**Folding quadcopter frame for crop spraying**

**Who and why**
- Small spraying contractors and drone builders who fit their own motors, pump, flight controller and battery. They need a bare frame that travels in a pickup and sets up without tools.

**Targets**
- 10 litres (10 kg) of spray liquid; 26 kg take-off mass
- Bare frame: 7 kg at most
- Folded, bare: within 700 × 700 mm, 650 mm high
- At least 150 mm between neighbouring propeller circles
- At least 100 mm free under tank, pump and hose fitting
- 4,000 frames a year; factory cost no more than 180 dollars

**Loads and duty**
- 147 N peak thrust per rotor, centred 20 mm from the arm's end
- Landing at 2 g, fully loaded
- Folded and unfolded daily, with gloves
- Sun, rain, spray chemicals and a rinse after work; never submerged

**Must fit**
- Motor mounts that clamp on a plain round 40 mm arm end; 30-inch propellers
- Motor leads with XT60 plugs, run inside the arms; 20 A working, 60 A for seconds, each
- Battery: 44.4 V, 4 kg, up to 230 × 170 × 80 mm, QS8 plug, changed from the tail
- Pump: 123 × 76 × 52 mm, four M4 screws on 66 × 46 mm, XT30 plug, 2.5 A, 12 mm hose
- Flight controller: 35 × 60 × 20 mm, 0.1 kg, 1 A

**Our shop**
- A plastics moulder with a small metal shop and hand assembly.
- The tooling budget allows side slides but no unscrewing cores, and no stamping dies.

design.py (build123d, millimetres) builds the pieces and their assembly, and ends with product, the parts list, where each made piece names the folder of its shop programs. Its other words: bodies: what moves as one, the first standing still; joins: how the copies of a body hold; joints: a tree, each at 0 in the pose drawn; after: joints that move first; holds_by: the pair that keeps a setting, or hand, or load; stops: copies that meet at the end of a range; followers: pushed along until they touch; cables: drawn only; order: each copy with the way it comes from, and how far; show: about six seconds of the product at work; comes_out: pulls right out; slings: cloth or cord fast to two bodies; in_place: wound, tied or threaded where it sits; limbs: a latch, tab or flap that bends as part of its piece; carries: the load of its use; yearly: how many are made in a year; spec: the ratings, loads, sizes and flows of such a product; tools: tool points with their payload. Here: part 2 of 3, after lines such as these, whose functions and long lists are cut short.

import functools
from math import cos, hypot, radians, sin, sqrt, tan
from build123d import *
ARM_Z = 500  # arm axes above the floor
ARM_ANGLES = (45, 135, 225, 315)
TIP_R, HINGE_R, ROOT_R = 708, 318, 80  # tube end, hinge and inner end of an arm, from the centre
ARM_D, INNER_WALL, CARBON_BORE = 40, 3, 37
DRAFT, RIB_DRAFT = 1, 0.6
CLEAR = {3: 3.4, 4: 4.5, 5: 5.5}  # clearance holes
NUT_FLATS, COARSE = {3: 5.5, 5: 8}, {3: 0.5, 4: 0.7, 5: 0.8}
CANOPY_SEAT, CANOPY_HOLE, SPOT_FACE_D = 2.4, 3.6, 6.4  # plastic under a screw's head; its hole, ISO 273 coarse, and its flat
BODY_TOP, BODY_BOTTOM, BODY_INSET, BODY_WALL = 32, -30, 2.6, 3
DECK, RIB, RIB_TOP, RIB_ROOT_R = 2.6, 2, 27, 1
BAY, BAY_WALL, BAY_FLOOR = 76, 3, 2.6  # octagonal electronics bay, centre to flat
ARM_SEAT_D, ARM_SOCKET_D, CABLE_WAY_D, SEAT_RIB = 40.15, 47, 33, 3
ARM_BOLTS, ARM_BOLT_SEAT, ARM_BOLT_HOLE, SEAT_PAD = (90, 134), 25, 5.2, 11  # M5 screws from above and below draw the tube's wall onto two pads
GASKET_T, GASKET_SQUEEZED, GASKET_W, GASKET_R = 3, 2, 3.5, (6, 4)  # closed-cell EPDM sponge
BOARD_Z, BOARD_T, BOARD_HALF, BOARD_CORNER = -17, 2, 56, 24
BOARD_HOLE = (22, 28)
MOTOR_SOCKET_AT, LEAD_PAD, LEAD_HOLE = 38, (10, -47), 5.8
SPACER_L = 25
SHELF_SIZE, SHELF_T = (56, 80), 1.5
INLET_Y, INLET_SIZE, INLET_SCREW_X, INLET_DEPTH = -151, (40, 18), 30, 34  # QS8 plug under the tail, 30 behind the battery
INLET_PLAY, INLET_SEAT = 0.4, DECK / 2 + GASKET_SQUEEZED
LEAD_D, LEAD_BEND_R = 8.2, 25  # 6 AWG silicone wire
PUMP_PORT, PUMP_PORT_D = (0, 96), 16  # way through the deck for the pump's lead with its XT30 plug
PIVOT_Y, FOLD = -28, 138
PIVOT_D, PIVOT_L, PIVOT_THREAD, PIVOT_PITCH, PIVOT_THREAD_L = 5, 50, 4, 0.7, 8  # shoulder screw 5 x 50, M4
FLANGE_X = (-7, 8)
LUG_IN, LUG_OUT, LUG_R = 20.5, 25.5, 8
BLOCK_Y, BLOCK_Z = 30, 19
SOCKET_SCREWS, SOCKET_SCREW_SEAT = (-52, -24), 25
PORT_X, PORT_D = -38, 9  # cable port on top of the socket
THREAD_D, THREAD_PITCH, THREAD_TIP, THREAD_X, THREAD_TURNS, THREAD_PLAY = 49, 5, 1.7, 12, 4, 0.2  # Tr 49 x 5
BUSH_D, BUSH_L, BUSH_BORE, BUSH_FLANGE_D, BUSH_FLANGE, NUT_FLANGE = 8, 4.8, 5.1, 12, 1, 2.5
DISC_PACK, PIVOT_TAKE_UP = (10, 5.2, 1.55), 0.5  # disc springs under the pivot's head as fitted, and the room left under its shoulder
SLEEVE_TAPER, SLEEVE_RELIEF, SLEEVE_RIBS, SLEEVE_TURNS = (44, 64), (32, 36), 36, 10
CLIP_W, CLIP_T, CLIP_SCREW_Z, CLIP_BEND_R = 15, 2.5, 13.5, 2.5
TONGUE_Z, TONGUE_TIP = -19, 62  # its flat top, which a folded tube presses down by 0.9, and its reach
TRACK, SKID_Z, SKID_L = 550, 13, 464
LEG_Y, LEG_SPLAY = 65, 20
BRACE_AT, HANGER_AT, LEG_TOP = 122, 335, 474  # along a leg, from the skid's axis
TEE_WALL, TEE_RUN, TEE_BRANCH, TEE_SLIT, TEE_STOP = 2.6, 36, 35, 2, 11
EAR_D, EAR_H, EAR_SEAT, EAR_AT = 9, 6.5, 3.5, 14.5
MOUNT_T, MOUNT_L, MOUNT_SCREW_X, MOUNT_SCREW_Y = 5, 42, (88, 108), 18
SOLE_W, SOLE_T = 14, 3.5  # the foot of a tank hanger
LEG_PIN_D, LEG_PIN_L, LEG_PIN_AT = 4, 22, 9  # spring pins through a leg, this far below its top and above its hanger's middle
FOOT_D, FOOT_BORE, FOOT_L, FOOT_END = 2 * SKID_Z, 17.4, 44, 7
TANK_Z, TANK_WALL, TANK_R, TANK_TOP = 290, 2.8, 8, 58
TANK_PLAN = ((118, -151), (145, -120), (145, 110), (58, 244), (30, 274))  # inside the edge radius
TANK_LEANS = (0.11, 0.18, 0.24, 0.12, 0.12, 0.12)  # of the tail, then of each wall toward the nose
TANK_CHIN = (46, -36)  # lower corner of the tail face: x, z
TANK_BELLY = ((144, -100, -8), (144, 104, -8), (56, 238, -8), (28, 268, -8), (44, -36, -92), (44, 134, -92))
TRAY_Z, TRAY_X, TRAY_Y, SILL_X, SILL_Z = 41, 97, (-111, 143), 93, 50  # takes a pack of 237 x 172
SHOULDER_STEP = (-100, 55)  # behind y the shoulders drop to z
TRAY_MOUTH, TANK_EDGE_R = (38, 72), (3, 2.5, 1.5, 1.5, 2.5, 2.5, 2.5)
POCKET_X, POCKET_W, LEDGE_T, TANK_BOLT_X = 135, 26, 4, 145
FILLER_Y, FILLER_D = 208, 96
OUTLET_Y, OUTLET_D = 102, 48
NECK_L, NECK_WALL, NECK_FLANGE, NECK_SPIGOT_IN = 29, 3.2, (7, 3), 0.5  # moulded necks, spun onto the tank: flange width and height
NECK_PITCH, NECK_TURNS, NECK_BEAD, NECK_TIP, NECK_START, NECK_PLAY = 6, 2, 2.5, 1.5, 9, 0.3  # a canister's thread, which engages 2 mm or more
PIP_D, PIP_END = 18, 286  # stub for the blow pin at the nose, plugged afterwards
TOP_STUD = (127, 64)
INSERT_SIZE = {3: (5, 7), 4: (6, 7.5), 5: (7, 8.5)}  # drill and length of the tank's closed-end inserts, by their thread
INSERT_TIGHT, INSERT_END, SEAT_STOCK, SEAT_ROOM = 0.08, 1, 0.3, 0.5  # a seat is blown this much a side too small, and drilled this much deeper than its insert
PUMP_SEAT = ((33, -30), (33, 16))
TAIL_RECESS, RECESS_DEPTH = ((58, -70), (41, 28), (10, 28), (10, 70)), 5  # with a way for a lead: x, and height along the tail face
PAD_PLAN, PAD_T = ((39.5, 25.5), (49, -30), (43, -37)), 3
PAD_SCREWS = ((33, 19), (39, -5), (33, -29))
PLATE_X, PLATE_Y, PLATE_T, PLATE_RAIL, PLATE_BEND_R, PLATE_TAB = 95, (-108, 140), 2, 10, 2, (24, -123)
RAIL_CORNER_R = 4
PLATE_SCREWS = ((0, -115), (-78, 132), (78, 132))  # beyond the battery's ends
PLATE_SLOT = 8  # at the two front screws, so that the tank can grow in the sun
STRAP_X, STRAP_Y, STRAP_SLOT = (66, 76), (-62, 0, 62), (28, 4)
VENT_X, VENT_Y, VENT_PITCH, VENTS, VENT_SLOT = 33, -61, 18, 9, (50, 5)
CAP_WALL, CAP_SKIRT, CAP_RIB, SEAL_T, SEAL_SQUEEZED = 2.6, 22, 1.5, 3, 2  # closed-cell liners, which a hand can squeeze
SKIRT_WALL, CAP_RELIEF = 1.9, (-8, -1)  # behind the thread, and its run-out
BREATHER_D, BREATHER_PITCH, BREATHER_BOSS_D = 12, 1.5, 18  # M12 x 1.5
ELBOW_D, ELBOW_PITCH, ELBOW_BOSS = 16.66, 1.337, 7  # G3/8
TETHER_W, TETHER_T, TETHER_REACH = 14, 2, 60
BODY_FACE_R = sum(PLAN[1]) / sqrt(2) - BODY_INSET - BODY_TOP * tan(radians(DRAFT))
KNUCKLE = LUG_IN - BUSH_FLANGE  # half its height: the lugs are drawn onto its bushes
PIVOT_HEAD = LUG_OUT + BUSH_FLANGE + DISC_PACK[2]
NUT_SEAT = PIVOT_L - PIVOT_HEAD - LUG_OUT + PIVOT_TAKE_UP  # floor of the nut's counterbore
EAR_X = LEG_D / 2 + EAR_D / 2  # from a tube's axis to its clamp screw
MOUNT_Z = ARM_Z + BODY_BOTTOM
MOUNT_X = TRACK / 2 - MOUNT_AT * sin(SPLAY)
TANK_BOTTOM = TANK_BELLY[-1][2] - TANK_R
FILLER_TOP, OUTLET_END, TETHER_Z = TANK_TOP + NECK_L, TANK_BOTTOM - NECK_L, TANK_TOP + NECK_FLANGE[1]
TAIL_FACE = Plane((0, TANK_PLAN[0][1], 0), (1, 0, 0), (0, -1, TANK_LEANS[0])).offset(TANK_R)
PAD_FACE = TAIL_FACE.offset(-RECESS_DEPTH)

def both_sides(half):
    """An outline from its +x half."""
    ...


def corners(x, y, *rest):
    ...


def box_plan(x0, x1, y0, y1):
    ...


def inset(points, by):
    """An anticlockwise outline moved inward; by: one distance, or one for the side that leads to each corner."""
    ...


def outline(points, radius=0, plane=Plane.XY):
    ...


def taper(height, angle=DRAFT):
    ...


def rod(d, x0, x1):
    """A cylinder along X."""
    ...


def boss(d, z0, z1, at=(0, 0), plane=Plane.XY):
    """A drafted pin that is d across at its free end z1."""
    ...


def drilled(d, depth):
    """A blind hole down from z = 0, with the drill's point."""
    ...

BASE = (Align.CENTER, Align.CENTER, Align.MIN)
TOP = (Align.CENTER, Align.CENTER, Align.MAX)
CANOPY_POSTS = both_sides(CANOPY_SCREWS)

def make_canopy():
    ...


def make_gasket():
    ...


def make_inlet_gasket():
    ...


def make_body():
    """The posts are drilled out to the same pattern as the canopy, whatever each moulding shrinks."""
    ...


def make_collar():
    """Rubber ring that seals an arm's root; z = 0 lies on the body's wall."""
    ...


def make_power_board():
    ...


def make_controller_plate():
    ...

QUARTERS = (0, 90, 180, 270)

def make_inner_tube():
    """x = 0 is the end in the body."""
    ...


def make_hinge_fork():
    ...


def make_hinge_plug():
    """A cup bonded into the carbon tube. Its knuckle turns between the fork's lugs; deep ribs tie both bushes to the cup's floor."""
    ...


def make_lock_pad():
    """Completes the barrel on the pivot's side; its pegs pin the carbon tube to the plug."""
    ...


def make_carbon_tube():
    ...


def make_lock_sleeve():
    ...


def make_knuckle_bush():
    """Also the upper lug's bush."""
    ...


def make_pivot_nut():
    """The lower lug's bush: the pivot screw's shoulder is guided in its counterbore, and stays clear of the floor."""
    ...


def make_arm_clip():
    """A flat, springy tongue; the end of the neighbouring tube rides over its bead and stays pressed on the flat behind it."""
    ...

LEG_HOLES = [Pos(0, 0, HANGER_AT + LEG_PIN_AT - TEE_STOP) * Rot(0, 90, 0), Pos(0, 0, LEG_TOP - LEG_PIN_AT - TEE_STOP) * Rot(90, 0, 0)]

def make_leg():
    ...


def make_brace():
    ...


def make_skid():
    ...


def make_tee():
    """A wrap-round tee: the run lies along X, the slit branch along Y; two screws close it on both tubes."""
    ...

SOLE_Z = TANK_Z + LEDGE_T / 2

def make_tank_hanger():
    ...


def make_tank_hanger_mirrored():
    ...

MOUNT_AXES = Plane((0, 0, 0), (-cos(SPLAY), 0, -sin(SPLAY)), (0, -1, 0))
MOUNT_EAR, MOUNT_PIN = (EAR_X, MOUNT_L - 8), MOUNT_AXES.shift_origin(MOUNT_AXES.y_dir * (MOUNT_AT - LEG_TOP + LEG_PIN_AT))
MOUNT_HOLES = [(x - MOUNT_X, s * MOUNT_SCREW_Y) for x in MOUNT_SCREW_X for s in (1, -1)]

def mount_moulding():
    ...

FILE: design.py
def make_leg_mount():
    with BuildPart() as mount:
        add(mount_moulding())
        with Locations(*MOUNT_HOLES):
            Cylinder(CLEAR[4] / 2, 3 * MOUNT_T, mode=Mode.SUBTRACT)
        with Locations(MOUNT_PIN):
            Cylinder(LEG_PIN_D / 2, LEG_PIN_L + 5, mode=Mode.SUBTRACT)
    return mount.part


def make_skid_cap():
    """z = 0 is the skid's end; the rubber is stretched over it."""
    r, bore, mouth = FOOT_D / 2, FOOT_BORE / 2, FOOT_END - FOOT_L
    with BuildPart() as cap:
        with BuildSketch(Plane.XZ) as section:
            Polygon((0, 0), (bore, 0), (bore, mouth), (bore + 1.6, mouth), (r, mouth + 14), (r, FOOT_END), (0, FOOT_END), align=None)
            fillet(section.vertices().filter_by(lambda v: v.X > bore and v.Y > 0), 6)
            with Locations((r + 0.2, -4), (r + 0.2, -20)):
                Circle(1.2, mode=Mode.SUBTRACT)
        revolve(axis=Axis.Z)
    return cap.part


# ---------------------------------------------------------------- tank
TAIL_Y = TANK_PLAN[0][1]
TOP_STUDS = corners(*TOP_STUD, TANK_TOP)
PLATE_SEATS = [(x, y, TRAY_Z) for x, y in PLATE_SCREWS]
PUMP_SEATS = [(s * x, y, TANK_BOTTOM) for x, y in PUMP_SEAT for s in (1, -1)]
PAD_HOLES = both_sides(PAD_SCREWS)


@functools.cache
def tank_hull(wall):
    """The faceted hull with its round edges, or what lies a wall's thickness inside it."""
    rim, height = both_sides(TANK_PLAN), TANK_TOP - TANK_R
    leans = [*TANK_LEANS, *TANK_LEANS[-2:0:-1]]
    chin = (TANK_CHIN[0], TAIL_Y + TANK_CHIN[1] * TANK_LEANS[0], TANK_CHIN[1])
    with BuildPart() as hull:
        ConvexPolyhedron([*((x, y, 0) for x, y in rim), *((x, y, height) for x, y in inset(rim, [k * height for k in leans])), *both_sides([chin, *TANK_BELLY])], align=None)
        offset(amount=TANK_R - wall, kind=Kind.ARC)
    return hull.part


def hollow(plan, floor, wall, lean=0.15, depth=30):
    """A drafted recess with round corners and floor edges; with wall, the bulge that it makes inside the tank."""
    turns = [(q[0] - p[0]) * (r[1] - q[1]) - (q[1] - p[1]) * (r[0] - q[0]) for p, q, r in zip([plan[-1], *plan], plan, [*plan[1:], plan[0]])]
    with BuildPart() as recess:
        for rise in (0, depth):
            points = inset(plan, -wall * (hypot(1, lean) - lean) - rise * lean)
            with BuildSketch(Plane.XY.offset(floor - wall + rise)):
                Polygon(*points, align=None)
                for point, turn in zip(points, turns):
                    fillet(vertices().sort_by_distance(point)[0], 5 + wall + rise * lean if turn > 0 else 9 - wall - rise * lean)
        loft(ruled=True)
        fillet(recess.edges().group_by(Axis.Z)[0], 2 + wall)
    return recess.part


def tail_recess(wall):
    return TAIL_FACE * hollow(both_sides(TAIL_RECESS), -RECESS_DEPTH, wall, depth=12)


def tank_recesses(wall):
    """The shoulders' step and the sill at the tail; the tray with its mouth, between unbroken shoulders; the recess in the tail face; channels under the plate's slots."""
    tail, front = TRAY_Y
    tray = [(TRAY_MOUTH[0], -190), (TRAY_MOUTH[1], tail), (TRAY_X, tail), (TRAY_X, front)]
    return [
        hollow(box_plan(-200, 200, -220, SHOULDER_STEP[0]), SHOULDER_STEP[1], wall, lean=2, depth=8),
        hollow(box_plan(-SILL_X, SILL_X, -190, tail + 24), SILL_Z, wall),
        hollow(both_sides(tray), TRAY_Z, wall),
        tail_recess(wall),
        *(hollow(box_plan(s * (STRAP_X[0] - 6), s * (STRAP_X[1] + 6), -82, 82), TRAY_Z - 5, wall, depth=9) for s in (1, -1)),
    ]


def tank_pockets(wall):
    """Four pockets in the flanks, from above and below; the two walls meet in each as a solid ledge."""
    with BuildPart() as pockets:
        for x, y in corners(POCKET_X, LEG_Y):
            plan = box_plan(x, x * 1.4, y - POCKET_W / 2, y + POCKET_W / 2)
            steps = [(-70, wall + 1.8), (-1.6, wall), (0, wall - 0.5), (1.6, wall), (70, wall + 1.8)] if wall else [(-70, 1.8), (0, 0), (70, 1.8)]
            loft([outline(inset(plan, -out), 5 + out, Plane.XY.offset(z)) for z, out in steps], ruled=True)
    return pockets.part


def sharp_edges(part):
    sides = {}
    for face in part.faces():
        for edge in face.edges():
            sides.setdefault(edge, []).append(face)
    return [e for e, pair in sides.items() if len(pair) == 2 and e.length > 0.001 and pair[0].normal_at(e @ 0.5).dot(pair[1].normal_at(e @ 0.5)) < 0.95]


NECKS = {FILLER_D: Pos(0, FILLER_Y, FILLER_TOP), OUTLET_D: Pos(0, OUTLET_Y, OUTLET_END) * Rot(180, 0, 0)}  # z = 0 at the mouth


def dimple(r, depth):
    """A blind pocket along Z with a round end."""
    with BuildPart() as pocket:
        with BuildSketch(Plane.XZ):
            with BuildLine():
                Polyline((0, depth + r), (0, -1), (r, -1), (r, depth))
                RadiusArc((0, depth + r), (r, depth), r)
            make_face()
        revolve(axis=Axis.Z)
    return pocket.part


def insert_seats():
    """Place, drill and length of each insert; Z points out of the tank."""
    tail = [(Location(PAD_FACE) * Pos(p), *INSERT_SIZE[3]) for p in PAD_HOLES]
    return [*((Pos(p), *INSERT_SIZE[5]) for p in (*TOP_STUDS, *PLATE_SEATS)), *((Pos(p) * Rot(180, 0, 0), *INSERT_SIZE[4]) for p in PUMP_SEATS), *tail]


def neck_hole(d):
    return d - 2 * NECK_SPIGOT_IN + 0.2


@functools.cache
def tank_form(wall=0.0, past=0.0):
    """The outside as blown, or with wall the room inside; the pip runs on by past. The skin closes round a pin at each insert's seat."""
    with BuildPart() as form:
        add(tank_hull(wall))
        for recess, radius in zip((*tank_recesses(wall), tank_pockets(wall)), TANK_EDGE_R):
            add(recess, mode=Mode.SUBTRACT)
            if not wall:
                fillet(sharp_edges(form.part), radius)
        if not wall:
            with BuildSketch():
                with Locations(*corners((POCKET_X + TANK_PLAN[1][0] + TANK_R) / 2 - 1, LEG_Y)):
                    Rectangle(TANK_PLAN[1][0] + TANK_R - POCKET_X + 1, POCKET_W + 2)
            extrude(amount=LEDGE_T / 2, both=True, taper=5)
        add(Solid.make_cylinder(PIP_D / 2 - wall, PIP_END + past - TANK_PLAN[-1][1], Plane((0, TANK_PLAN[-1][1], 0), z_dir=(0, 1, 0))))
        if wall:
            fillet([e for e in sharp_edges(form.part) if TANK_PLAN[-1][1] - 4 < e.center().Y < PIP_END and abs(e.center().Z) < PIP_D], wall)
        add([place * Rot(180, 0, 0) * dimple(d / 2 - SEAT_STOCK + wall, length - INSERT_END) for place, d, length in insert_seats()], mode=Mode.SUBTRACT)
        if wall:  # the skin bridges from each top seat to the pocket beside it
            add([Pos(p) * Rot(180, 0, 0) * dimple(2.8 + wall, INSERT_SIZE[5][1] - INSERT_END) for p in corners(TOP_STUD[0] + 3, TOP_STUD[1], TANK_TOP)], mode=Mode.SUBTRACT)
    return form.part


@functools.cache
def make_tank():
    with BuildPart() as tank:
        add(tank_form())
        add(tank_form(TANK_WALL, 4), mode=Mode.SUBTRACT)
        with Locations(*corners(TANK_BOLT_X, LEG_Y)):
            Cylinder(CLEAR[5] / 2, 2 * LEDGE_T, mode=Mode.SUBTRACT)
        add([place * drilled(d, length + SEAT_ROOM) for place, d, length in insert_seats()], mode=Mode.SUBTRACT)
        for d, mouth in NECKS.items():
            with Locations(mouth * Pos(0, 0, -NECK_L)):
                Cylinder(neck_hole(d) / 2, 2 * TANK_WALL + 2, mode=Mode.SUBTRACT)
    return tank.part


def neck_turn(d, grow=0):
    """One turn of a neck's thread, up from z = 0; grow widens it upward and outward into the cap's groove."""
    root, crest = d / 2 - 0.4, d / 2 + NECK_BEAD + grow
    low = taper(grow, 15) - NECK_TIP / 2
    high, flank = low + NECK_TIP + grow, taper(crest - root, 15)
    section = outline([(root, low - flank), (crest, low), (crest, high), (root, high + flank)], plane=Plane.XZ)
    return Rot(0, 0, 180) * Solid.sweep(section.face(), Edge.make_helix(NECK_PITCH, NECK_PITCH, d / 2), is_frenet=True)


def tank_neck(d):
    """z = 0 is the mouth; the spigot centres it in the tank's wall, and the flange is welded on."""
    r, bore, rim, foot = d / 2, d / 2 - NECK_WALL, d / 2 + NECK_FLANGE[0], NECK_FLANGE[1] - NECK_L
    spigot, end = r - NECK_SPIGOT_IN, -NECK_L - TANK_WALL
    with BuildPart() as neck:
        profile = [(bore + taper(end, RIB_DRAFT), 0), (bore, end), (spigot - 0.3, end), (spigot, -NECK_L), (rim, -NECK_L), (rim, foot - 0.3), (r, foot), (r, -0.4), (r - 0.4, 0)]
        revolve(outline(profile, plane=Plane.XZ), Axis.Z)
        turn = neck_turn(d) & Box(2 * d, d + 2 * NECK_PLAY, 4 * NECK_PITCH, mode=Mode.PRIVATE)  # flattened at the mould's parting
        with Locations(*((0, 0, -NECK_START - k * NECK_PITCH) for k in range(1, NECK_TURNS + 1))):
            add(turn)
    return neck.part


def make_filler_neck():
    return tank_neck(FILLER_D)


def make_outlet_neck():
    return tank_neck(OUTLET_D)


def make_tail_pad():
    with BuildPart() as pad:
        with BuildSketch():
            add(outline(both_sides(PAD_PLAN[::-1]), 4))
            with Locations(*PAD_HOLES):
                Circle(CLEAR[3] / 2, mode=Mode.SUBTRACT)
        extrude(amount=PAD_T)
    return pad.part


def plate_flat(half_width, corner_r=0):
    """The battery plate's floor, with its tab, screw holes, strap slots and chevron of vents."""
    (tail, front), (tab_x, tab_y) = PLATE_Y, PLATE_TAB
    with BuildSketch() as flat:
        Polygon(*both_sides([(tab_x, tab_y), (tab_x + 10, tail), (half_width, tail), (half_width, front)]), align=None)
        fillet(flat.vertices().filter_by(lambda v: abs(v.X) < 50), 5)
        if corner_r:
            fillet(flat.vertices().filter_by(lambda v: abs(v.X) > half_width - 0.1), corner_r)
        with Locations(PLATE_SCREWS[0]):
            Circle(CLEAR[5] / 2, mode=Mode.SUBTRACT)
        with Locations(*PLATE_SCREWS[1:]):
            SlotOverall(PLATE_SLOT, CLEAR[5], rotation=90, mode=Mode.SUBTRACT)
        with Locations(*((s * x, y) for x in STRAP_X for y in STRAP_Y for s in (1, -1))):
            SlotOverall(*STRAP_SLOT, rotation=90, mode=Mode.SUBTRACT)
        for side in (1, -1):
            with Locations(*((side * VENT_X, VENT_Y + k * VENT_PITCH) for k in range(VENTS))):
                SlotOverall(*VENT_SLOT, rotation=side * 45, mode=Mode.SUBTRACT)
    return flat.sketch


def make_battery_plate():
    x, outer = PLATE_X, PLATE_BEND_R + PLATE_T
    with BuildPart() as plate:
        extrude(plate_flat(x - outer), PLATE_T)
        with BuildSketch(Plane.XZ.offset(-PLATE_Y[1])) as rail:
            Polygon((x - outer, 0), (x, 0), (x, PLATE_RAIL), (x - PLATE_T, PLATE_RAIL), (x - PLATE_T, PLATE_T), (x - outer, PLATE_T), align=None)
            fillet(rail.vertices().filter_by(lambda v: (v.X, v.Y) == (x, 0)), outer - 0.001)
            fillet(rail.vertices().filter_by(lambda v: (v.X, v.Y) == (x - PLATE_T, PLATE_T)), PLATE_BEND_R - 0.001)
            mirror(about=Plane.YZ)
        extrude(amount=PLATE_Y[1] - PLATE_Y[0])
        fillet(plate.edges().filter_by(Axis.X).group_by(Axis.Z)[-1], RAIL_CORNER_R)
    return plate.part


CAP_TOP = SEAL_SQUEEZED + CAP_WALL
TETHER_EYE = CAP_TOP + CAP_RIB  # above the neck's top
BREATHER_SEAT = TETHER_EYE + TETHER_T + 0.5


def cap_bore(d):
    """The radius on the crests of a cap's thread."""
    return d / 2 + NECK_PLAY


def cap_groove(d):
    return cap_bore(d) + NECK_BEAD


def cap_shell(d, grips):
    """A cap for a neck of d whose top is z = 0, before the thread is cut."""
    bore, r, lean = cap_bore(d), cap_groove(d) + SKIRT_WALL, taper(CAP_SKIRT, RIB_DRAFT)
    with BuildPart() as cap:
        with BuildSketch(Plane.XZ) as section:
            Polygon((0, SEAL_SQUEEZED), (bore, SEAL_SQUEEZED), (bore + lean, NECK_BEAD - CAP_SKIRT), (cap_groove(d) + 0.2, -CAP_SKIRT), (r + 0.3, -CAP_SKIRT), (r, CAP_TOP), (0, CAP_TOP), align=None)
            fillet(section.vertices().filter_by(lambda v: v.X > 1 and v.Y > CAP_TOP - 0.1), 2)
        revolve(axis=Axis.Z)
        with BuildSketch(Plane.XY.offset(-CAP_SKIRT)):
            with PolarLocations(r, grips):
                Rectangle(2.6, 2.4)
        extrude(amount=CAP_SKIRT + SEAL_SQUEEZED, taper=RIB_DRAFT)
    return cap.part


def threaded(moulding, d):
    """The thread is cut into a relief, where a mould would have an unscrewing core; its lower flank lies against the neck's"""
    groove, (low, high), r = neck_turn(d, NECK_PLAY), CAP_RELIEF, cap_groove(d) + 0.1
    with BuildPart() as cap:
        add(moulding)
        revolve(outline([(0, low - 3), (r - 3, low - 3), (r, low), (r, high), (0, high)], plane=Plane.XZ), Axis.Z, mode=Mode.SUBTRACT)  # chamfered, so that the thread ends without a fin
        for k in range(NECK_TURNS + 2):
            add(split(Pos(0, 0, -NECK_START - k * NECK_PITCH) * groove, Plane.XY.offset(low + 3), Keep.BOTTOM, mode=Mode.PRIVATE), mode=Mode.SUBTRACT)
    return cap.part


def filler_moulding():
    with BuildPart() as cap:
        add(cap_shell(FILLER_D, 32))
        with BuildSketch(Plane.XY.offset(CAP_TOP)):
            Circle(FILLER_D / 2 - 4)
            Circle(FILLER_D / 2 - 6, mode=Mode.SUBTRACT)
            with PolarLocations(FILLER_D / 4 + 2, 6):
                Rectangle(FILLER_D / 2 - 14, 2)
            Circle(BREATHER_BOSS_D / 2 + 2)
        extrude(amount=CAP_RIB)
        add(boss(BREATHER_BOSS_D, CAP_TOP, BREATHER_SEAT))
        Cylinder(BREATHER_D / 2, 30, mode=Mode.SUBTRACT)
    return cap.part


def outlet_moulding():
    with BuildPart() as cap:
        add(cap_shell(OUTLET_D, 24))
        add(boss(ELBOW_D + 6.5, CAP_TOP - 1, CAP_TOP + ELBOW_BOSS))
        Cylinder(ELBOW_D / 2, 30, mode=Mode.SUBTRACT)
    return cap.part


def make_filler_cap():
    return threaded(filler_moulding(), FILLER_D)


def make_outlet_cap():
    return threaded(outlet_moulding(), OUTLET_D)


def ring(outside, bore, height):
    with BuildPart() as washer:
        Cylinder(outside / 2, height, align=BASE)
        Cylinder(bore / 2, height, align=BASE, mode=Mode.SUBTRACT)
    return washer.part


FILLER_SEAL, OUTLET_SEAL = ((2 * cap_bore(d) + 0.8, d - 14) for d in (FILLER_D, OUTLET_D))
TETHER_R = (FILLER_TOP + TETHER_EYE - TETHER_Z - TETHER_T) / 2  # inside its bend
TETHER_RING, TETHER_LOOP = (FILLER_D + 14, FILLER_D - 2), (BREATHER_BOSS_D + 12, BREATHER_BOSS_D + 0.6)


def make_filler_seal():
    return ring(*FILLER_SEAL, SEAL_T)


def make_outlet_seal():
    return ring(*OUTLET_SEAL, SEAL_T)


def make_cap_tether():
    """A flat rubber strap, as it lies bent from a ring round the neck to an eye that turns on the cap."""
    with BuildPart() as tether:
        for z, (outside, bore) in ((0, TETHER_RING), (2 * TETHER_R + TETHER_T, TETHER_LOOP)):
            with BuildSketch(Plane.XY.offset(z)):
                Circle(outside / 2)
                Rectangle(TETHER_W, TETHER_REACH, align=(Align.CENTER, Align.MIN))
                Circle(bore / 2, mode=Mode.SUBTRACT)
            extrude(amount=TETHER_T)
        with BuildSketch(Plane.XZ.offset(-TETHER_REACH)):
            Rectangle(TETHER_W, TETHER_T, align=(Align.CENTER, Align.MIN))
        revolve(axis=Axis((0, TETHER_REACH, TETHER_R + TETHER_T), (1, 0, 0)), revolution_arc=180)
    return tether.part


# ---------------------------------------------------------------- bought parts
def make_screw(d, length, button=False):
    """ISO 4762, or ISO 7380 with a button head."""
    head, high, key = ({3: 5.7, 5: 9.5}[d], 0.55 * d, {3: 2, 5: 3}[d]) if button else ({3: 5.5, 4: 7, 5: 8.5}[d], d, {3: 2.5, 4: 3, 5: 4}[d])
    with BuildPart() as screw:
        with BuildSketch(Plane.XZ):
            with BuildLine():
                Polyline((head * (0.23 if button else 0.45), high), (0, high), (0, -length), (0.38 * d, -length), (d / 2, 0.12 * d - length), (d / 2, 0), (head / 2, 0), (head / 2, high * (0.15 if button else 0.9)))
                if button:
                    RadiusArc((head * 0.23, high), (head / 2, high * 0.15), head * 0.6)
                else:
                    Line((head * 0.45, high), (head / 2, high * 0.9))
            make_face()
        revolve(axis=Axis.Z)
        with BuildSketch(Plane.XY.offset(high)):
            RegularPolygon(key / 2, 6, major_radius=False)
        extrude(amount=-0.55 * high, mode=Mode.SUBTRACT)
    return screw.part


def make_shoulder_screw():
    with BuildPart() as screw:
        Cylinder(4.5, 4, align=BASE)
        chamfer(screw.edges().sort_by(Axis.Z)[-1], 0.4)
        Cylinder(PIVOT_D / 2, PIVOT_L, align=TOP)
        Cylinder(PIVOT_THREAD / 2, PIVOT_L + PIVOT_THREAD_L, align=TOP)
        with BuildSketch(Plane.XY.offset(4)):
            RegularPolygon(1.25, 6, major_radius=False)
        extrude(amount=-2.4, mode=Mode.SUBTRACT)
    return screw.part


def make_locknut(d):
    """ISO 10511"""
    hexagon, high = {3: (2.4, 4), 5: (4.7, 6.2)}[d]
    with BuildPart() as nut:
        with BuildSketch():
            RegularPolygon(NUT_FLATS[d] / 2, 6, major_radius=False)
        extrude(amount=hexagon)
        with Locations((0, 0, hexagon)):
            Cone(0.47 * NUT_FLATS[d], 0.4 * NUT_FLATS[d], high - hexagon, align=BASE)
        Cylinder(d / 2, 2 * high, mode=Mode.SUBTRACT)
    return nut.part


def make_insert(d, length):
    with BuildPart() as insert:
        Cylinder((d + 1) / 2, length, align=TOP)
        Cylinder(d / 2, length, align=TOP, mode=Mode.SUBTRACT)
    return insert.part


def blind_depth(d):
    return INSERT_SIZE[d][1] - INSERT_END


def make_blind_insert(d):
    drill, length = INSERT_SIZE[d]
    with BuildPart() as insert:
        Cylinder((drill + INSERT_TIGHT) / 2, length, align=TOP)
        chamfer(insert.edges().sort_by(Axis.Z)[0], 0.6)
        Cylinder(d / 2, blind_depth(d), align=TOP, mode=Mode.SUBTRACT)
    return insert.part


def make_leg_pin():
    """ISO 8752, as it sits in its hole."""
    with BuildPart() as pin:
        Cylinder(LEG_PIN_D / 2, LEG_PIN_L)
        chamfer(pin.edges().filter_by(GeomType.CIRCLE), 0.4)
        Cylinder(LEG_PIN_D / 2 - 0.8, LEG_PIN_L, mode=Mode.SUBTRACT)
        Box(LEG_PIN_D, 0.4, LEG_PIN_L, align=(Align.MIN, Align.CENTER, Align.CENTER), mode=Mode.SUBTRACT)
    return pin.part


def membrane_grommet(hole, wall):
    """Shuts a cable way; z = 0 lies on the wall, and the barb catches behind it. The buyer pierces its membrane for the lead."""
    r = hole / 2
    profile = [(0, -1.6), (r + 2, -1.6), (r + 2, 0), (r + 0.15, 0), (r + 0.15, wall), (r + 0.6, wall), (r - 0.6, wall + 2.5), (r - 2.2, wall + 2.5), (r - 2.2, -0.6), (0, -0.6)]
    with BuildPart() as grommet:
        revolve(outline(profile, plane=Plane.XZ), Axis.Z)
    return grommet.part


def make_arm_grommet():
    return membrane_grommet(CABLE_WAY_D, ROOT_R - BAY + 0.3)


def make_deck_plug():
    return membrane_grommet(PUMP_PORT_D, DECK)


def make_spacer():
    with BuildPart() as spacer:
        with BuildSketch():
            RegularPolygon(2.5, 6, major_radius=False)
        extrude(amount=SPACER_L)
        Cylinder(1.5, 8, align=TOP)
        with Locations((0, 0, SPACER_L)):
            Cylinder(1.5, 9, align=TOP, mode=Mode.SUBTRACT)
    return spacer.part


def make_port_plug():
    r = PORT_D / 2
    barbs = [p for z in (-4.8, -2.8) for p in ((r, z - 1.4), (r + 0.4, z), (r, z))]
    with BuildPart() as plug:
        revolve(outline([(0, -7), (r - 0.6, -7), *barbs, (r + 0.2, -2), (r + 0.2, 0), (6.2, 0), (6.2, 1.2), (5.4, 1.8), (0, 1.8)], plane=Plane.XZ), Axis.Z)
    return plug.part


INLET_FLANGE, INLET_CUP_TOP = 2.5, 14


def make_pip_plug():
    with BuildPart() as plug:
        revolve(outline([(0, -3), (PIP_D / 2 - TANK_WALL - 1, -3), (PIP_D / 2 - TANK_WALL - 0.5, 0), (PIP_D / 2, 0), (PIP_D / 2, 3), (0, 3)], plane=Plane.XZ), Axis.Z)
    return plug.part


def make_battery_inlet():
    """The keyed mouth looks down; z = 0 is the flange's underside."""
    w, h = INLET_SIZE
    with BuildPart() as inlet:
        with BuildSketch():
            RectangleRounded(2 * INLET_SCREW_X + 9, h + 2 * GASKET_W + 2, 3)
            with GridLocations(2 * INLET_SCREW_X, 1, 2, 1):
                Circle(CLEAR[3] / 2, mode=Mode.SUBTRACT)
        extrude(amount=INLET_FLANGE)
        with BuildSketch(Plane.XY.offset(7)):
            Rectangle(w, h)
            chamfer(vertices().group_by(Axis.X)[-1], 3)
        extrude(amount=-INLET_DEPTH - 7)
        with BuildSketch(Plane.XY.offset(-INLET_DEPTH)):
            Rectangle(w - 2.4, h - 2.4)
            chamfer(vertices().group_by(Axis.X)[-1], 2.4)
            with GridLocations(2 * LEAD_PAD[0], 1, 2, 1):
                Circle(4, mode=Mode.SUBTRACT)
        extrude(amount=14, mode=Mode.SUBTRACT)
        with GridLocations(2 * LEAD_PAD[0], 1, 2, 1):
            Cylinder(4.5, INLET_CUP_TOP, align=BASE)
    return inlet.part


def make_breather():
    with BuildPart() as vent:
        Cylinder(BREATHER_D / 2, 8, align=TOP)
        with BuildSketch():
            RegularPolygon(11, 6, major_radius=False)
        extrude(amount=2.5)
        Cylinder(10, 6, align=BASE)
        with Locations((0, 0, 4.2)):
            Cylinder(3, 13, align=TOP, mode=Mode.SUBTRACT)
            Cylinder(0.8, 24, rotation=(0, 90, 0), mode=Mode.SUBTRACT)
    return vent.part


def make_elbow():
    """G3/8 stud toward -z, 12 mm hose toward +x."""
    with BuildPart() as elbow:
        Cylinder(ELBOW_D / 2, 9, align=TOP)
        with BuildSketch():
            RegularPolygon(10.5, 6, major_radius=False)
        extrude(amount=6)
        Cylinder(8.5, 27, align=BASE)
        add([Pos(0, 0, 18) * rod(*step) for step in ((15, 0, 12), (20, 10, 27), (15, 27, 29), (21, 29, 31))])
        with Locations((0, 0, 22.5)):
            Cylinder(5, 32, align=TOP, mode=Mode.SUBTRACT)
        add([Pos(0, 0, 18) * rod(*step) for step in ((8.6, 0, 12), (12, 12, 31))], mode=Mode.SUBTRACT)
    return elbow.part


# ---------------------------------------------------------------- places
FLIP = Rot(180, 0, 0)
BODY, TANK = Pos(0, 0, ARM_Z), Pos(0, 0, TANK_Z)
ARMS = [BODY * Rot(0, 0, a) for a in ARM_ANGLES]
HINGES = [arm * Pos(HINGE_R, 0, 0) for arm in ARMS]
PIVOTS = [hinge * Pos(0, PIVOT_Y, 0) for hinge in HINGES]
SIDES = [Rot(0, 0, 0), Rot(0, 0, 180)]
STATIONS = [(side, way) for side in SIDES for way in (1, -1)]  # the four legs
LEGS = [side * Pos(TRACK / 2, way * LEG_Y, SKID_Z) * Rot(0, -LEG_SPLAY, 0) for side, way in STATIONS]  # Z up the leg, X outboard
MOUNTS = [side * Pos(MOUNT_X, way * LEG_Y, MOUNT_Z) for side, way in STATIONS]
SKID_TEES = [leg * Location(Plane((0, 0, 0), (0, 1, 0), (1, 0, 0))) for leg in LEGS]
BRACE_TEES = [leg * Location(Plane((0, 0, BRACE_AT), (0, 0, way), (1, 0, 0))) for leg, (_, way) in zip(LEGS, STATIONS)]
HANGERS = [leg * Location(Plane((0, 0, HANGER_AT), (0, 0, 1), (way, 0, 0))) for leg, (_, way) in zip(LEGS, STATIONS)]
CLAMPS = [  # Z is toward the screw's head
    *(t * Pos(s * EAR_X, EAR_AT) for t in SKID_TEES + BRACE_TEES for s in (1, -1)),
    *(t * Pos(s * EAR_X, EAR_AT) * Rot(90 - 90 * way, 0, 0) for t, (_, way) in zip(HANGERS, STATIONS) for s in (1, -1)),
    *(m * Location(MOUNT_AXES) * Pos(*MOUNT_EAR) for m in MOUNTS),
]
SOLES = [side * Pos(TANK_BOLT_X, way * LEG_Y, SOLE_Z) * FLIP for side, way in STATIONS]
ARM_SEATS = [arm * Rot(a, 0, 0) * Pos(r, 0, ARM_BOLT_SEAT) for arm in ARMS for a in (0, 180) for r in ARM_BOLTS]
MOUNT_SEATS = [m * Pos(*hole) * FLIP for m in MOUNTS for hole in MOUNT_HOLES]
CANOPY_SEATS = [BODY * Pos(p) for p in CANOPY_POSTS]
BOARD_SEATS = [BODY * Pos(p) for p in corners(*BOARD_HOLE, BOARD_Z)]
INLET = BODY * Pos(0, INLET_Y, INLET_SEAT)
INLET_SEATS = [INLET * Pos(s * INLET_SCREW_X, 0) for s in (1, -1)]
CLIP_SEATS = [hinge * Pos(sum(FLANGE_X) / 2, BLOCK_Y, s * CLIP_SCREW_Z) * Rot(-90, 0, 0) for hinge in HINGES for s in (1, -1)]
PAD = TANK * Location(PAD_FACE)
FILLER, OUTLET = TANK * NECKS[FILLER_D], TANK * NECKS[OUTLET_D]
WASHER_T, WIDE_WASHER_T = 1, 1.2


def up(z):
    return Pos(0, 0, z)


if __name__ == "__main__":
    collar, inner_tube, fork, plug, pad, carbon, sleeve = make_collar(), make_inner_tube(), make_hinge_fork(), make_hinge_plug(), make_lock_pad(), make_carbon_tube(), make_lock_sleeve()
    lug_bush, knuckle_bush, pivot_nut, pivot_screw, discs = make_knuckle_bush(), make_knuckle_bush(), make_pivot_nut(), make_shoulder_screw(), ring(*DISC_PACK)
    clip, port_plug, grommet = make_arm_clip(), make_port_plug(), make_arm_grommet()
    mount, leg, brace, skid, skid_cap = make_leg_mount(), make_leg(), make_brace(), make_skid(), make_skid_cap()
    hanger, hanger_mirrored, spacer, leg_pin = make_tank_hanger(), make_tank_hanger_mirrored(), make_spacer(), make_leg_pin()
    button_3x8, button_5x8, button_5x16 = (make_screw(*size, button=True) for size in ((3, 8), (5, 8), (5, 16)))
    cap_3x12, cap_4x12, cap_5x8 = (make_screw(*size) for size in ((3, 12), (4, 12), (5, 8)))
    nut_3, nut_5, washer, wide_washer = make_locknut(3), make_locknut(5), ring(10, 5.3, WASHER_T), ring(15, 5.3, WIDE_WASHER_T)
    insert_3, insert_4x8 = make_insert(3, 6), make_insert(4, 8)
    blind_3, blind_4, blind_5 = (make_blind_insert(d) for d in (3, 4, 5))

    assembly = Compound(children=[
        BODY * make_body(),  # Centre body-1
        BODY * make_canopy(),  # Canopy-1
        BODY * up(BODY_TOP) * make_gasket(),  # Canopy gasket-1
        *[p * up(-CANOPY_SEAT) * insert_3 for p in CANOPY_SEATS],  # Canopy insert
        *[p * button_3x8 for p in CANOPY_SEATS],  # Canopy screw
        BODY * up(BOARD_Z) * make_power_board(),  # Power board-1
        *[p * insert_3 for p in BOARD_SEATS + INLET_SEATS],  # Bay insert
        *[p * up(BOARD_T) * spacer for p in BOARD_SEATS],  # Spacer
        BODY * up(BOARD_Z + BOARD_T + SPACER_L) * make_controller_plate(),  # Controller plate-1
        *[p * up(BOARD_T + SPACER_L + SHELF_T) * button_3x8 for p in BOARD_SEATS],  # Controller plate screw
        INLET * up(-GASKET_SQUEEZED) * make_inlet_gasket(),  # Inlet gasket-1
        INLET * make_battery_inlet(),  # Battery inlet-1
        *[p * up(INLET_FLANGE) * button_3x8 for p in INLET_SEATS],  # Inlet screw
        BODY * Pos(*PUMP_PORT, DECK / 2) * FLIP * make_deck_plug(),  # Deck plug-1
        *[arm * Pos(BODY_FACE_R, 0) * Rot(0, 90, 0) * collar for arm in ARMS],  # Root collar
        *[arm * Pos(ROOT_R, 0) * inner_tube for arm in ARMS],  # Inner tube
        *[p * button_5x8 for p in ARM_SEATS],  # Arm bolt
        *[arm * Pos(BAY - 0.2, 0) * Rot(0, 90, 0) * grommet for arm in ARMS],  # Arm grommet
        *[h * fork for h in HINGES],  # Hinge fork
        *[h * Rot(a, 0, 0) * Pos(x, 0, SOCKET_SCREW_SEAT) * button_3x8 for h in HINGES for a in QUARTERS for x in SOCKET_SCREWS],  # Fork screw
        *[h * Pos(PORT_X, 0, SOCKET_SCREW_SEAT) * port_plug for h in HINGES],  # Port plug
        *[p * up(LUG_OUT) * lug_bush for p in PIVOTS],  # Lug bush
        *[p * Rot(a, 0, 0) * up(KNUCKLE) * knuckle_bush for p in PIVOTS for a in (0, 180)],  # Knuckle bush
        *[p * up(LUG_OUT + BUSH_FLANGE) * discs for p in PIVOTS],  # Pivot spring
        *[p * up(PIVOT_HEAD) * pivot_screw for p in PIVOTS],  # Pivot screw
        *[p * FLIP * up(LUG_OUT) * pivot_nut for p in PIVOTS],  # Pivot nut
        *[h * plug for h in HINGES],  # Hinge plug
        *[h * pad for h in HINGES],  # Lock pad
        *[h * carbon for h in HINGES],  # Carbon tube
        *[h * sleeve for h in HINGES],  # Lock sleeve
        *[h * clip for h in HINGES],  # Arm clip
        *[p * insert_3 for p in CLIP_SEATS],  # Clip insert
        *[p * up(CLIP_T) * button_3x8 for p in CLIP_SEATS],  # Clip screw
        *[p * mount for p in MOUNTS],  # Leg mount
        *[p * insert_4x8 for p in MOUNT_SEATS],  # Mount insert
        *[p * up(MOUNT_T) * cap_4x12 for p in MOUNT_SEATS],  # Mount screw
        *[p * up(TEE_STOP) * leg for p in LEGS],  # Leg
        *[p * up(TEE_STOP) * hole * leg_pin for hole in LEG_HOLES for p in LEGS],  # Leg pin
        *[p * make_tee() for p in SKID_TEES],  # Skid tee
        *[p * make_tee() for p in BRACE_TEES],  # Brace tee
        *[p * hanger for p in HANGERS[0::2]],  # Tank hanger
        *[p * hanger_mirrored for p in HANGERS[1::2]],  # Mirrored tank hanger
        *[p * Pos(0, TEE_STOP) * Rot(-90, 0, 0) * brace for p in BRACE_TEES[0::2] + HANGERS[0::2]],  # Brace
        *[side * Pos(TRACK / 2, SKID_L / 2, SKID_Z) * Rot(90, 0, 0) * skid for side in SIDES],  # Skid
        *[side * Pos(TRACK / 2, way * SKID_L / 2, SKID_Z) * Rot(-90 * way, 0, 0) * skid_cap for side, way in STATIONS],  # Skid cap
        *[p * up(EAR_SEAT) * cap_3x12 for p in CLAMPS],  # Clamp screw
        *[p * FLIP * up(EAR_SEAT) * Rot(0, 0, 30) * nut_3 for p in CLAMPS],  # Clamp nut
        *[p * FLIP * up(SOLE_T) * nut_5 for p in SOLES],  # Tank nut
        *[p * up(LEDGE_T) * wide_washer for p in SOLES],  # Tank washer
        *[p * up(LEDGE_T + WIDE_WASHER_T) * button_5x16 for p in SOLES],  # Tank bolt
        TANK * make_tank(),  # Tank-1
        TANK * Pos(0, PIP_END) * Rot(-90, 0, 0) * make_pip_plug(),  # Pip plug-1
        *[TANK * Pos(p) * blind_5 for p in TOP_STUDS + PLATE_SEATS],  # Tank insert
        *[TANK * Pos(p) * FLIP * blind_4 for p in PUMP_SEATS],  # Pump insert
        *[TANK * Pos(p) * washer for p in TOP_STUDS],  # Accessory washer
        *[TANK * Pos(p) * up(WASHER_T) * cap_5x8 for p in TOP_STUDS],  # Accessory screw
        TANK * up(TRAY_Z) * make_battery_plate(),  # Battery plate-1
        *[TANK * Pos(p) * up(PLATE_T) * button_5x8 for p in PLATE_SEATS],  # Plate screw
        *[PAD * Pos(p) * blind_3 for p in PAD_HOLES],  # Pad nut
        PAD * make_tail_pad(),  # Tail pad-1
        *[PAD * Pos(*p, PAD_T) * button_3x8 for p in PAD_HOLES],  # Pad screw
        FILLER * make_filler_neck(),  # Filler neck-1
        FILLER * make_filler_cap(),  # Filler cap-1
        FILLER * up(SEAL_SQUEEZED - SEAL_T) * make_filler_seal(),  # Filler seal-1
        FILLER * up(BREATHER_SEAT) * make_breather(),  # Breather-1
        TANK * Pos(0, FILLER_Y, TETHER_Z) * make_cap_tether(),  # Cap tether-1
        OUTLET * make_outlet_neck(),  # Outlet neck-1
        OUTLET * make_outlet_cap(),  # Outlet cap-1
        OUTLET * up(SEAL_SQUEEZED - SEAL_T) * make_outlet_seal(),  # Outlet seal-1
        OUTLET * up(CAP_TOP + ELBOW_BOSS) * make_elbow(),  # Outlet elbow-1
    ])


# ---------------------------------------------------------------- product
def at(place, *point):
    return [round(v, 3) for v in (place * Pos(*point or (0, 0, 0))).position]


def way(place, *direction):
    return [round(a - b, 6) for a, b in zip((place * Pos(*direction)).position, place.position)]


def some(name, *numbers):
    return [f"{name}-{n}" for n in numbers]


def first(name, count):
    return some(name, *range(1, count + 1))


def share(name, each, k):
    """The k-th set of each copies."""
    return some(name, *range(k * each + 1, (k + 1) * each + 1))


def put(copies, direction=None, travel=20, **more):
    step = {"put": [copies] if isinstance(copies, str) else copies}
    return {**step, "from": direction, "travel": travel, **more} if direction else step


def thread(male, d, pitch, z0, z1):
    return {"male": male, "d": d, "pitch": pitch, "from": [0, 0, z0], "to": [0, 0, z1]}


def made(folder, material, finish, **more):
    return {"folder": folder, "material": material, "finish": finish, **more}


def blind_insert(d):
    return {"bought": f"closed-end knurled heat-set insert M{d}", "material": "brass", "finish": "brass", "threads": [thread(False, d, COARSE[d], 0, -blind_depth(d))]}


def tube_thread(d, x, angle):
    return {"male": False, "d": d, "pitch": COARSE[d], "from": at(Rot(angle, 0, 0), x, 0, ARM_D / 2), "to": at(Rot(angle, 0, 0), x, 0, ARM_D / 2 - INNER_WALL)}


def fastener(name, finish="stainless steel"):
    return {"bought": name, "finish": finish}


UP, DOWN = [0, 0, 1], [0, 0, -1]
NYLON, BLACK, WHITE, ANODISED = "PA6-GF30", "#2a2a2c plastic", "#f4f4f2 plastic", "#28282a anodised"
TUBE_ALLOY = "aluminium 6061-T6"
TUBE_THREADS = [*(tube_thread(3, HINGE_R - ROOT_R + x, a) for a in QUARTERS for x in SOCKET_SCREWS), *(tube_thread(5, r - ROOT_R, a) for a in (0, 180) for r in ARM_BOLTS)]


def arm_steps(k):
    n, h = k + 1, HINGES[k]
    out, beside, pivot_side = way(h, 1, 0, 0), way(h, 0, 1, 0), way(h, 0, -1, 0)
    inward = way(h, -1, 0, 0)
    return [
        {"group": f"inner arm {n}", "steps": [
            put(f"Hinge fork-{n}"),
            put(share("Clip insert", 2, k), beside, 10),
            put(f"Lug bush-{n}", UP, 10),
            put(f"Pivot nut-{n}", DOWN, 10),
            put(f"Inner tube-{n}", inward, 60),
            *(put(share("Fork screw", 2, 4 * k + i), way(h * Rot(a, 0, 0), 0, 0, 1), 10) for i, a in enumerate(QUARTERS)),
            put(f"Port plug-{n}", UP, 10),
            put(f"Arm clip-{n}", beside),
            put(share("Clip screw", 2, k), beside, 15),
            put(f"Root collar-{n}", inward, 85),
        ]},
        put(f"@inner arm {n}", out, 80),
        # Thrust presses the tube up at the mouth and down at its end: those two screws are tightened first, and take up all play
        *(put(f"Arm bolt-{4 * k + i}", direction, 20) for i, direction in ((2, UP), (3, DOWN), (1, UP), (4, DOWN))),
        {"put": [f"Arm grommet-{n}"], "path": [way(h, -9, 0, 0), [0, 0, 60]]},
        {"group": f"outer arm {n}", "steps": [
            put(f"Hinge plug-{n}"),
            put(f"Knuckle bush-{2 * n - 1}", UP, 10),
            put(f"Knuckle bush-{2 * n}", DOWN, 10),
            put(f"Carbon tube-{n}", out, 60),
            put(f"Lock pad-{n}", pivot_side, 30),
        ]},
        put(f"@outer arm {n}", pivot_side, 70),
        put(f"Pivot spring-{n}", UP, 10),
        put(f"Pivot screw-{n}", UP, 70),
        {"put": [f"Lock sleeve-{n}"], "path": [way(h, SLEEVE_TURNS * THREAD_PITCH, 0, 0), way(h, 340, 0, 0)], "lead": THREAD_PITCH, "at": at(h)},
    ]


def clamp_steps(numbers):
    place = CLAMPS[numbers[0] - 1]
    return [put(some("Clamp nut", *numbers), way(place, 0, 0, -1), 15), put(some("Clamp screw", *numbers), way(place, 0, 0, 1), 20)]


def side_steps(s):
    a, b = 2 * s + 1, 2 * s + 2
    down_leg, up_leg, along = way(LEGS[2 * s], 0, 0, -1), way(LEGS[2 * s], 0, 0, 1), way(SIDES[s], 0, 1, 0)
    back = way(SIDES[s], 0, -1, 0)

    def leg_steps(n, hanger):
        return [put(f"Leg-{n}"), put(hanger, up_leg, 180), put(f"Leg pin-{n}", way(LEGS[n - 1], 1, 0, 0), 30), put(f"Tank nut-{n}", way(SIDES[s], -1, 0, 0), 15), put(f"Brace tee-{n}", down_leg, 140), put(f"Skid tee-{n}", down_leg, 30)]

    return [
        {"group": f"side frame {s + 1}", "steps": [
            *leg_steps(a, f"Tank hanger-{s + 1}"),
            put(some("Brace", s + 1, s + 3), back, 30),
            {"group": f"leg {b}", "steps": leg_steps(b, f"Mirrored tank hanger-{s + 1}")},
            put(f"@leg {b}", back, 40),
            put(f"Skid-{s + 1}", along, 330),
            *clamp_steps([8 * row + 4 * s + i for row in range(3) for i in range(1, 5)]),
            put(f"Skid cap-{a}", along, 45),
            put(f"Skid cap-{b}", back, 45),
        ]},
        *clamp_steps([24 + a, 24 + b]),  # put in loose, and tightened once the legs are home
        put(f"@side frame {s + 1}", down_leg, 40),
        put(f"Leg pin-{4 + a}", along, 30),
        put(f"Leg pin-{4 + b}", back, 30),
    ]


def lead(x):
    """A lead from a cup of the inlet, over the ribs and the bay's wall, to its pad."""
    cup, pad_y = ARM_Z + INLET_SEAT + INLET_CUP_TOP, LEAD_PAD[1]
    over = [((x, y, cup + LEAD_BEND_R), [0, 1, 0]) for y in (INLET_Y + LEAD_BEND_R, pad_y - LEAD_BEND_R)]
    points = [((x, INLET_Y, cup), UP), *over, ((x, pad_y, cup), DOWN), ((x, pad_y, ARM_Z + BOARD_Z + BOARD_T), DOWN)]
    return [["frame", list(p), d] for p, d in points]


ARM_NUMBERS = range(1, 5)
UNSCREWED = 360 * SLEEVE_TURNS
CAP_TURNS = 4
PEAK_THRUST = 147  # N, of the rotor that an arm is made for
LANDING = 255  # N on a skid: 26 kg at 2 g
CLIP_ROOT_Z = TONGUE_Z + CLIP_BEND_R
CLIP_ROOT = [sum(FLANGE_X) / 2, BLOCK_Y + CLIP_T / 2, CLIP_ROOT_Z]

product = {
    "name": "Folding quadcopter frame for a 10 litre spray drone",
    "yearly": 4000,
    "pieces": {
        "Centre body": made("centre_body", NYLON, "#3a3a3c plastic"),
        "Canopy": made("canopy", "ASA", WHITE),
        "Canopy gasket": made("canopy_gasket", "foam", "black rubber"),
        "Inlet gasket": made("inlet_gasket", "foam", "black rubber"),
        "Power board": made("power_board", "FR4", "black plastic"),
        "Controller plate": made("controller_plate", "aluminium 5052-H32", ANODISED),
        "Root collar": made("root_collar", "rubber EPDM", "black rubber"),
        "Inner tube": made("inner_tube", TUBE_ALLOY, ANODISED, threads=TUBE_THREADS),
        "Hinge fork": made("hinge_fork", NYLON, BLACK),
        "Hinge plug": made("hinge_plug", NYLON, BLACK),
        "Lock pad": made("lock_pad", NYLON, BLACK),
        "Lock sleeve": made("lock_sleeve", NYLON, BLACK),
        "Lug bush": made("knuckle_bush", "brass C360", "brass"),
        "Knuckle bush": made("knuckle_bush", "brass C360", "brass"),
        "Pivot nut": made("pivot_nut", "brass C360", "brass", threads=[thread(False, PIVOT_THREAD, PIVOT_PITCH, NUT_SEAT, NUT_FLANGE)]),
        "Arm clip": made("arm_clip", "PA6", BLACK),
        "Leg mount": made("leg_mount", NYLON, BLACK),
        "Leg": made("leg", TUBE_ALLOY, ANODISED),
        "Brace": made("brace", TUBE_ALLOY, ANODISED),
        "Skid": made("skid", TUBE_ALLOY, ANODISED),
        "Skid tee": made("tee", NYLON, BLACK),
        "Brace tee": made("tee", NYLON, BLACK),
        "Tank hanger": made("tank_hanger", NYLON, BLACK),
        "Mirrored tank hanger": made("tank_hanger_mirrored", NYLON, BLACK),
        "Skid cap": made("skid_cap", "rubber EPDM", "black rubber"),
        "Tank": made("tank", "HDPE", WHITE),
        "Filler neck": made("filler_neck", "HDPE", WHITE),
        "Outlet neck": made("outlet_neck", "HDPE", WHITE),
        "Tail pad": made("tail_pad", "ASA", "#e6e6e4 plastic"),
        "Battery plate": made("battery_plate", "aluminium 5052-H32", ANODISED),
        "Filler cap": made("filler_cap", "PP", BLACK, threads=[thread(False, BREATHER_D, BREATHER_PITCH, BREATHER_SEAT, SEAL_SQUEEZED)]),
        "Filler seal": made("filler_seal", "foam", "black rubber"),
        "Cap tether": made("cap_tether", "rubber EPDM", "black rubber"),
        "Outlet cap": made("outlet_cap", "PP", BLACK, threads=[thread(False, ELBOW_D, ELBOW_PITCH, CAP_TOP + ELBOW_BOSS, SEAL_SQUEEZED)]),
        "Outlet seal": made("outlet_seal", "foam", "black rubber"),
        "Carbon tube": {"bought": "roll-wrapped 3K carbon fibre tube 40 x 37, cut to 383 and drilled", "material": "carbon fibre", "finish": "#2c2d31 plastic", "grams": 108},
        "Battery inlet": {"bought": "QS8 anti-spark battery connector in a panel holder, 60 V, 110 A, 300 A peak", "finish": BLACK, "grams": 45},
        "Spacer": {"bought": "hexagon spacer M3 x 25, male and female", "material": "brass", "finish": "brass", "threads": [thread(True, 3, 0.5, 0, -8), thread(False, 3, 0.5, SPACER_L, SPACER_L - 9)]},
        "Port plug": {"bought": "barbed blanking plug for a 9 mm hole", "material": "rubber EPDM", "finish": "black rubber"},
        "Deck plug": {"bought": "push-in membrane grommet for a 16 mm hole", "material": "rubber EPDM", "finish": "black rubber"},
        "Arm grommet": {"bought": "push-in membrane grommet for a 33 mm hole", "material": "rubber EPDM", "finish": "black rubber"},
        "Pivot spring": {"bought": "three nested disc springs DIN 2093 A10, 10 x 5.2 x 0.5, 1.75 high when free", "material": "stainless spring steel 301", "finish": "stainless steel"},
        "Leg pin": {"bought": "slotted spring pin ISO 8752 4 x 22", "material": "stainless spring steel 301", "finish": "stainless steel"},
        "Pip plug": {"bought": "spin-weld plug for polyethylene tanks, 18 mm", "material": "HDPE", "finish": WHITE},
        "Breather": {"bought": "tank breather valve M12 x 1.5 with O-ring, 10 L/min", "material": "PA6", "finish": BLACK, "threads": [thread(True, BREATHER_D, BREATHER_PITCH, 0, -8)]},
        "Outlet elbow": {"bought": "self-sealing push-fit swivel elbow G3/8 with O-ring, for 12 mm hose", "material": "acetal (POM)", "finish": BLACK, "grams": 30, "threads": [thread(True, ELBOW_D, ELBOW_PITCH, 0, -9)]},
        "Pad nut": blind_insert(3),
        "Tank washer": {"bought": "wide washer ISO 7093, 5.3 x 15", "material": "stainless steel 304", "finish": "stainless steel"},
        # Screws that take no lock nut are bought with a dry locking patch, which their names leave out
        "Accessory washer": fastener("ISO7089 M5"),
        "Accessory screw": fastener("ISO4762 M5x8"),
        "Arm bolt": fastener("ISO7380 M5x8"),  # 1.2 Nm; its tip ends flush with the tube's bore
        "Pivot screw": {"bought": "socket shoulder screw 5 x 50, M4", "material": "stainless steel 304", "finish": "stainless steel", "threads": [thread(True, PIVOT_THREAD, PIVOT_PITCH, -PIVOT_L, -PIVOT_L - PIVOT_THREAD_L)]},
        "Mount screw": fastener("ISO4762 M4x12"),
        "Clamp screw": fastener("ISO4762 M3x12"),  # 0.4 Nm
        "Canopy screw": {"bought": "button-head sealing screw M3 x 8, with an O-ring under its head", "material": "stainless steel 304", "finish": "stainless steel", "threads": [thread(True, 3, 0.5, 0, -8)]},
        "Controller plate screw": fastener("ISO7380 M3x8"),
        "Inlet screw": fastener("ISO7380 M3x8"),
        "Clip screw": fastener("ISO7380 M3x8"),
        "Fork screw": fastener("ISO7380 M3x8"),
        "Pad screw": fastener("ISO7380 M3x8", "#4a4a4c paint"),
        "Plate screw": fastener("ISO7380 M5x8", "#38383a paint"),
        "Tank bolt": fastener("ISO7380 M5x16"),
        "Tank nut": fastener("ISO10511 M5"),
        "Clamp nut": fastener("ISO10511 M3"),
        "Canopy insert": fastener("INSERT M3x6", "brass"),
        "Bay insert": fastener("INSERT M3x6", "brass"),
        "Clip insert": fastener("INSERT M3x6", "brass"),
        "Mount insert": fastener("INSERT M4x8", "brass"),
        "Pump insert": blind_insert(4),
        "Tank insert": blind_insert(5),
    },
    "bodies": {
        "frame": ["Centre body-1"],
        **{f"outer arm {n}": [f"Hinge plug-{n}", f"Lock pad-{n}", f"Carbon tube-{n}", *share("Knuckle bush", 2, n - 1)] for n in ARM_NUMBERS},
        **{f"sleeve {n}": [f"Lock sleeve-{n}"] for n in ARM_NUMBERS},
        "cap": ["Filler cap-1", "Filler seal-1", "Breather-1"],
        "outlet": ["Outlet cap-1", "Outlet seal-1", "Outlet elbow-1"],
    },
    "joins": [
        # The inserts are knurled, and pressed into their blind seats with a hot tip
        *([c, "Centre body-1", "press"] for c in first("Canopy insert", len(CANOPY_POSTS)) + first("Bay insert", 6) + first("Mount insert", 16) + first("Arm grommet", 4) + ["Deck plug-1"]),
        *([c, "Tank-1", "press"] for c in first("Tank insert", 7) + first("Pump insert", 4) + first("Pad nut", 6)),
        ["Cap tether-1", "Filler neck-1", "press"],
        *([f"Leg pin-{n + 4 * row}", f"Leg-{n}", "press"] for n in range(1, 5) for row in (0, 1)),
        *([c, f"Hinge fork-{n}", "press"] for n in ARM_NUMBERS for c in (f"Lug bush-{n}", f"Pivot nut-{n}", f"Port plug-{n}", *share("Clip insert", 2, n - 1))),
        *([c, f"Hinge plug-{n}", "press"] for n in ARM_NUMBERS for c in share("Knuckle bush", 2, n - 1)),
        *([f"{c}-{n}", f"Carbon tube-{n}", "glue"] for n in ARM_NUMBERS for c in ("Hinge plug", "Lock pad")),
        *([f"Root collar-{n}", f"Inner tube-{n}", "press"] for n in ARM_NUMBERS),
        *(join for n, hanger in enumerate(("Tank hanger-1", "Mirrored tank hanger-1", "Tank hanger-2", "Mirrored tank hanger-2"), 1) for s in [(n + 1) // 2] for join in (
            *([clamp, f"Leg-{n}", "clamp"] for clamp in (f"Leg mount-{n}", hanger, f"Brace tee-{n}", f"Skid tee-{n}")),
            [f"Skid tee-{n}", f"Skid-{s}", "clamp"], [f"Brace tee-{n}", f"Brace-{s}", "clamp"], [hanger, f"Brace-{s + 2}", "clamp"],
            [f"Skid cap-{n}", f"Skid-{s}", "press"])),
        *([c, "Tank-1", "weld"] for c in ("Pip plug-1", "Filler neck-1", "Outlet neck-1")),  # spun on
        ["Filler seal-1", "Filler cap-1", "press"],
        ["Outlet seal-1", "Outlet cap-1", "press"],
    ],
    "joints": [
        # The pivot screw, drawn up to 0.8 Nm on its disc springs, pinches the knuckle with 1000 N: about 3 Nm of friction, 7 N at the tube's end.
        # That keeps an arm where it is left. The clips take bare tubes; with a motor on, an arm is parked at about 125 degrees, clear of the next hinge.
        *({"name": f"fold {n}", "type": "hinge", "on": "frame", "moves": f"outer arm {n}", "at": at(p), "axis": DOWN, "range": [0, FOLD], "after": {f"lock {n}": UNSCREWED},
           "holds_by": [f"Knuckle bush-{2 * n - 1}", f"Hinge fork-{n}"]} for n, p in enumerate(PIVOTS, 1)),
        *({"name": f"lock {n}", "type": "screw", "on": f"outer arm {n}", "moves": f"sleeve {n}", "at": at(h), "axis": way(h, 1, 0, 0), "pitch": THREAD_PITCH, "range": [0, UNSCREWED], "comes_out": True} for n, h in enumerate(HINGES, 1)),
        {"name": "filler", "type": "screw", "on": "frame", "moves": "cap", "at": at(FILLER), "axis": UP, "pitch": NECK_PITCH, "range": [0, 360 * CAP_TURNS], "comes_out": True},
        {"name": "drain", "type": "screw", "on": "frame", "moves": "outlet", "at": at(OUTLET), "axis": DOWN, "pitch": NECK_PITCH, "range": [0, 360 * CAP_TURNS], "comes_out": True},
    ],
    "stops": [
        *({"joint": f"fold {n}", "at": 0, "between": [f"Carbon tube-{n}", f"Hinge fork-{n}"]} for n in ARM_NUMBERS),
        *({"joint": f"fold {n}", "at": FOLD, "between": [f"Hinge plug-{n}", f"Hinge fork-{n}"]} for n in ARM_NUMBERS),
    ],
    "limbs": [{"name": f"clip {n}", "of": f"Arm clip-{n}", "box": [[-CLIP_W, BLOCK_Y - 1, -30], [CLIP_W, TONGUE_TIP + 5, CLIP_ROOT_Z]], "at": at(h, *CLIP_ROOT), "axis": way(h, -1, 0, 0), "range": [0, 6.8]} for n, h in enumerate(HINGES, 1)],
    "followers": [{"joint": f"clip {n}", "between": [f"clip {n}", f"Carbon tube-{n % 4 + 1}"], "toward": -1} for n in ARM_NUMBERS],
    "slings": [["Cap tether-1", "frame", "cap"]],
    # One rail: the buyer's 12-cell battery, 44.4 V (50.4 V full), by the inlet and these two 6 AWG leads to the board. With 30 inch rotors a motor draws 18 A in loaded hover,
    # 20 A at its working thrust and 60 A at 147 N: 76, 84 and, for seconds, 244 A in all. The inlet bears 110 A for long and 300 A for seconds; the board bears 135 A for long, and 244 A warm it by 3 K in 10 s.
    # The board feeds J3 to J6 (XT60, 60 A peak, one for each motor's controller) and J8 (flight controller's power module, 1 A) straight from the rail, with no fuse whose blowing
    # would drop the aircraft; the cells' protection is in the battery. Only J7 (pump, 2.5 A) hangs on the 10 A fuse; the pump's lead reaches it through the deck's grommet, plug and all.
    # The motors' leads come with the motors, in braided sleeving, and run through the clear bores of the arms with 55 mm of slack for the fold. Water that gets in at a hinge
    # stops at the arm's grommet and leaves by the tube's drain; the bay has drains too, and the board is coated. The body is not for dipping.
    # The frame has no drive, sensor or stop button: pulling the plug, which has 135 mm free below it, cuts everything.
    "cables": [
        {"d": LEAD_D, "finish": "#c01818 rubber", "through": lead(LEAD_PAD[0])},
        {"d": LEAD_D, "finish": "black rubber", "through": lead(-LEAD_PAD[0])},
    ],
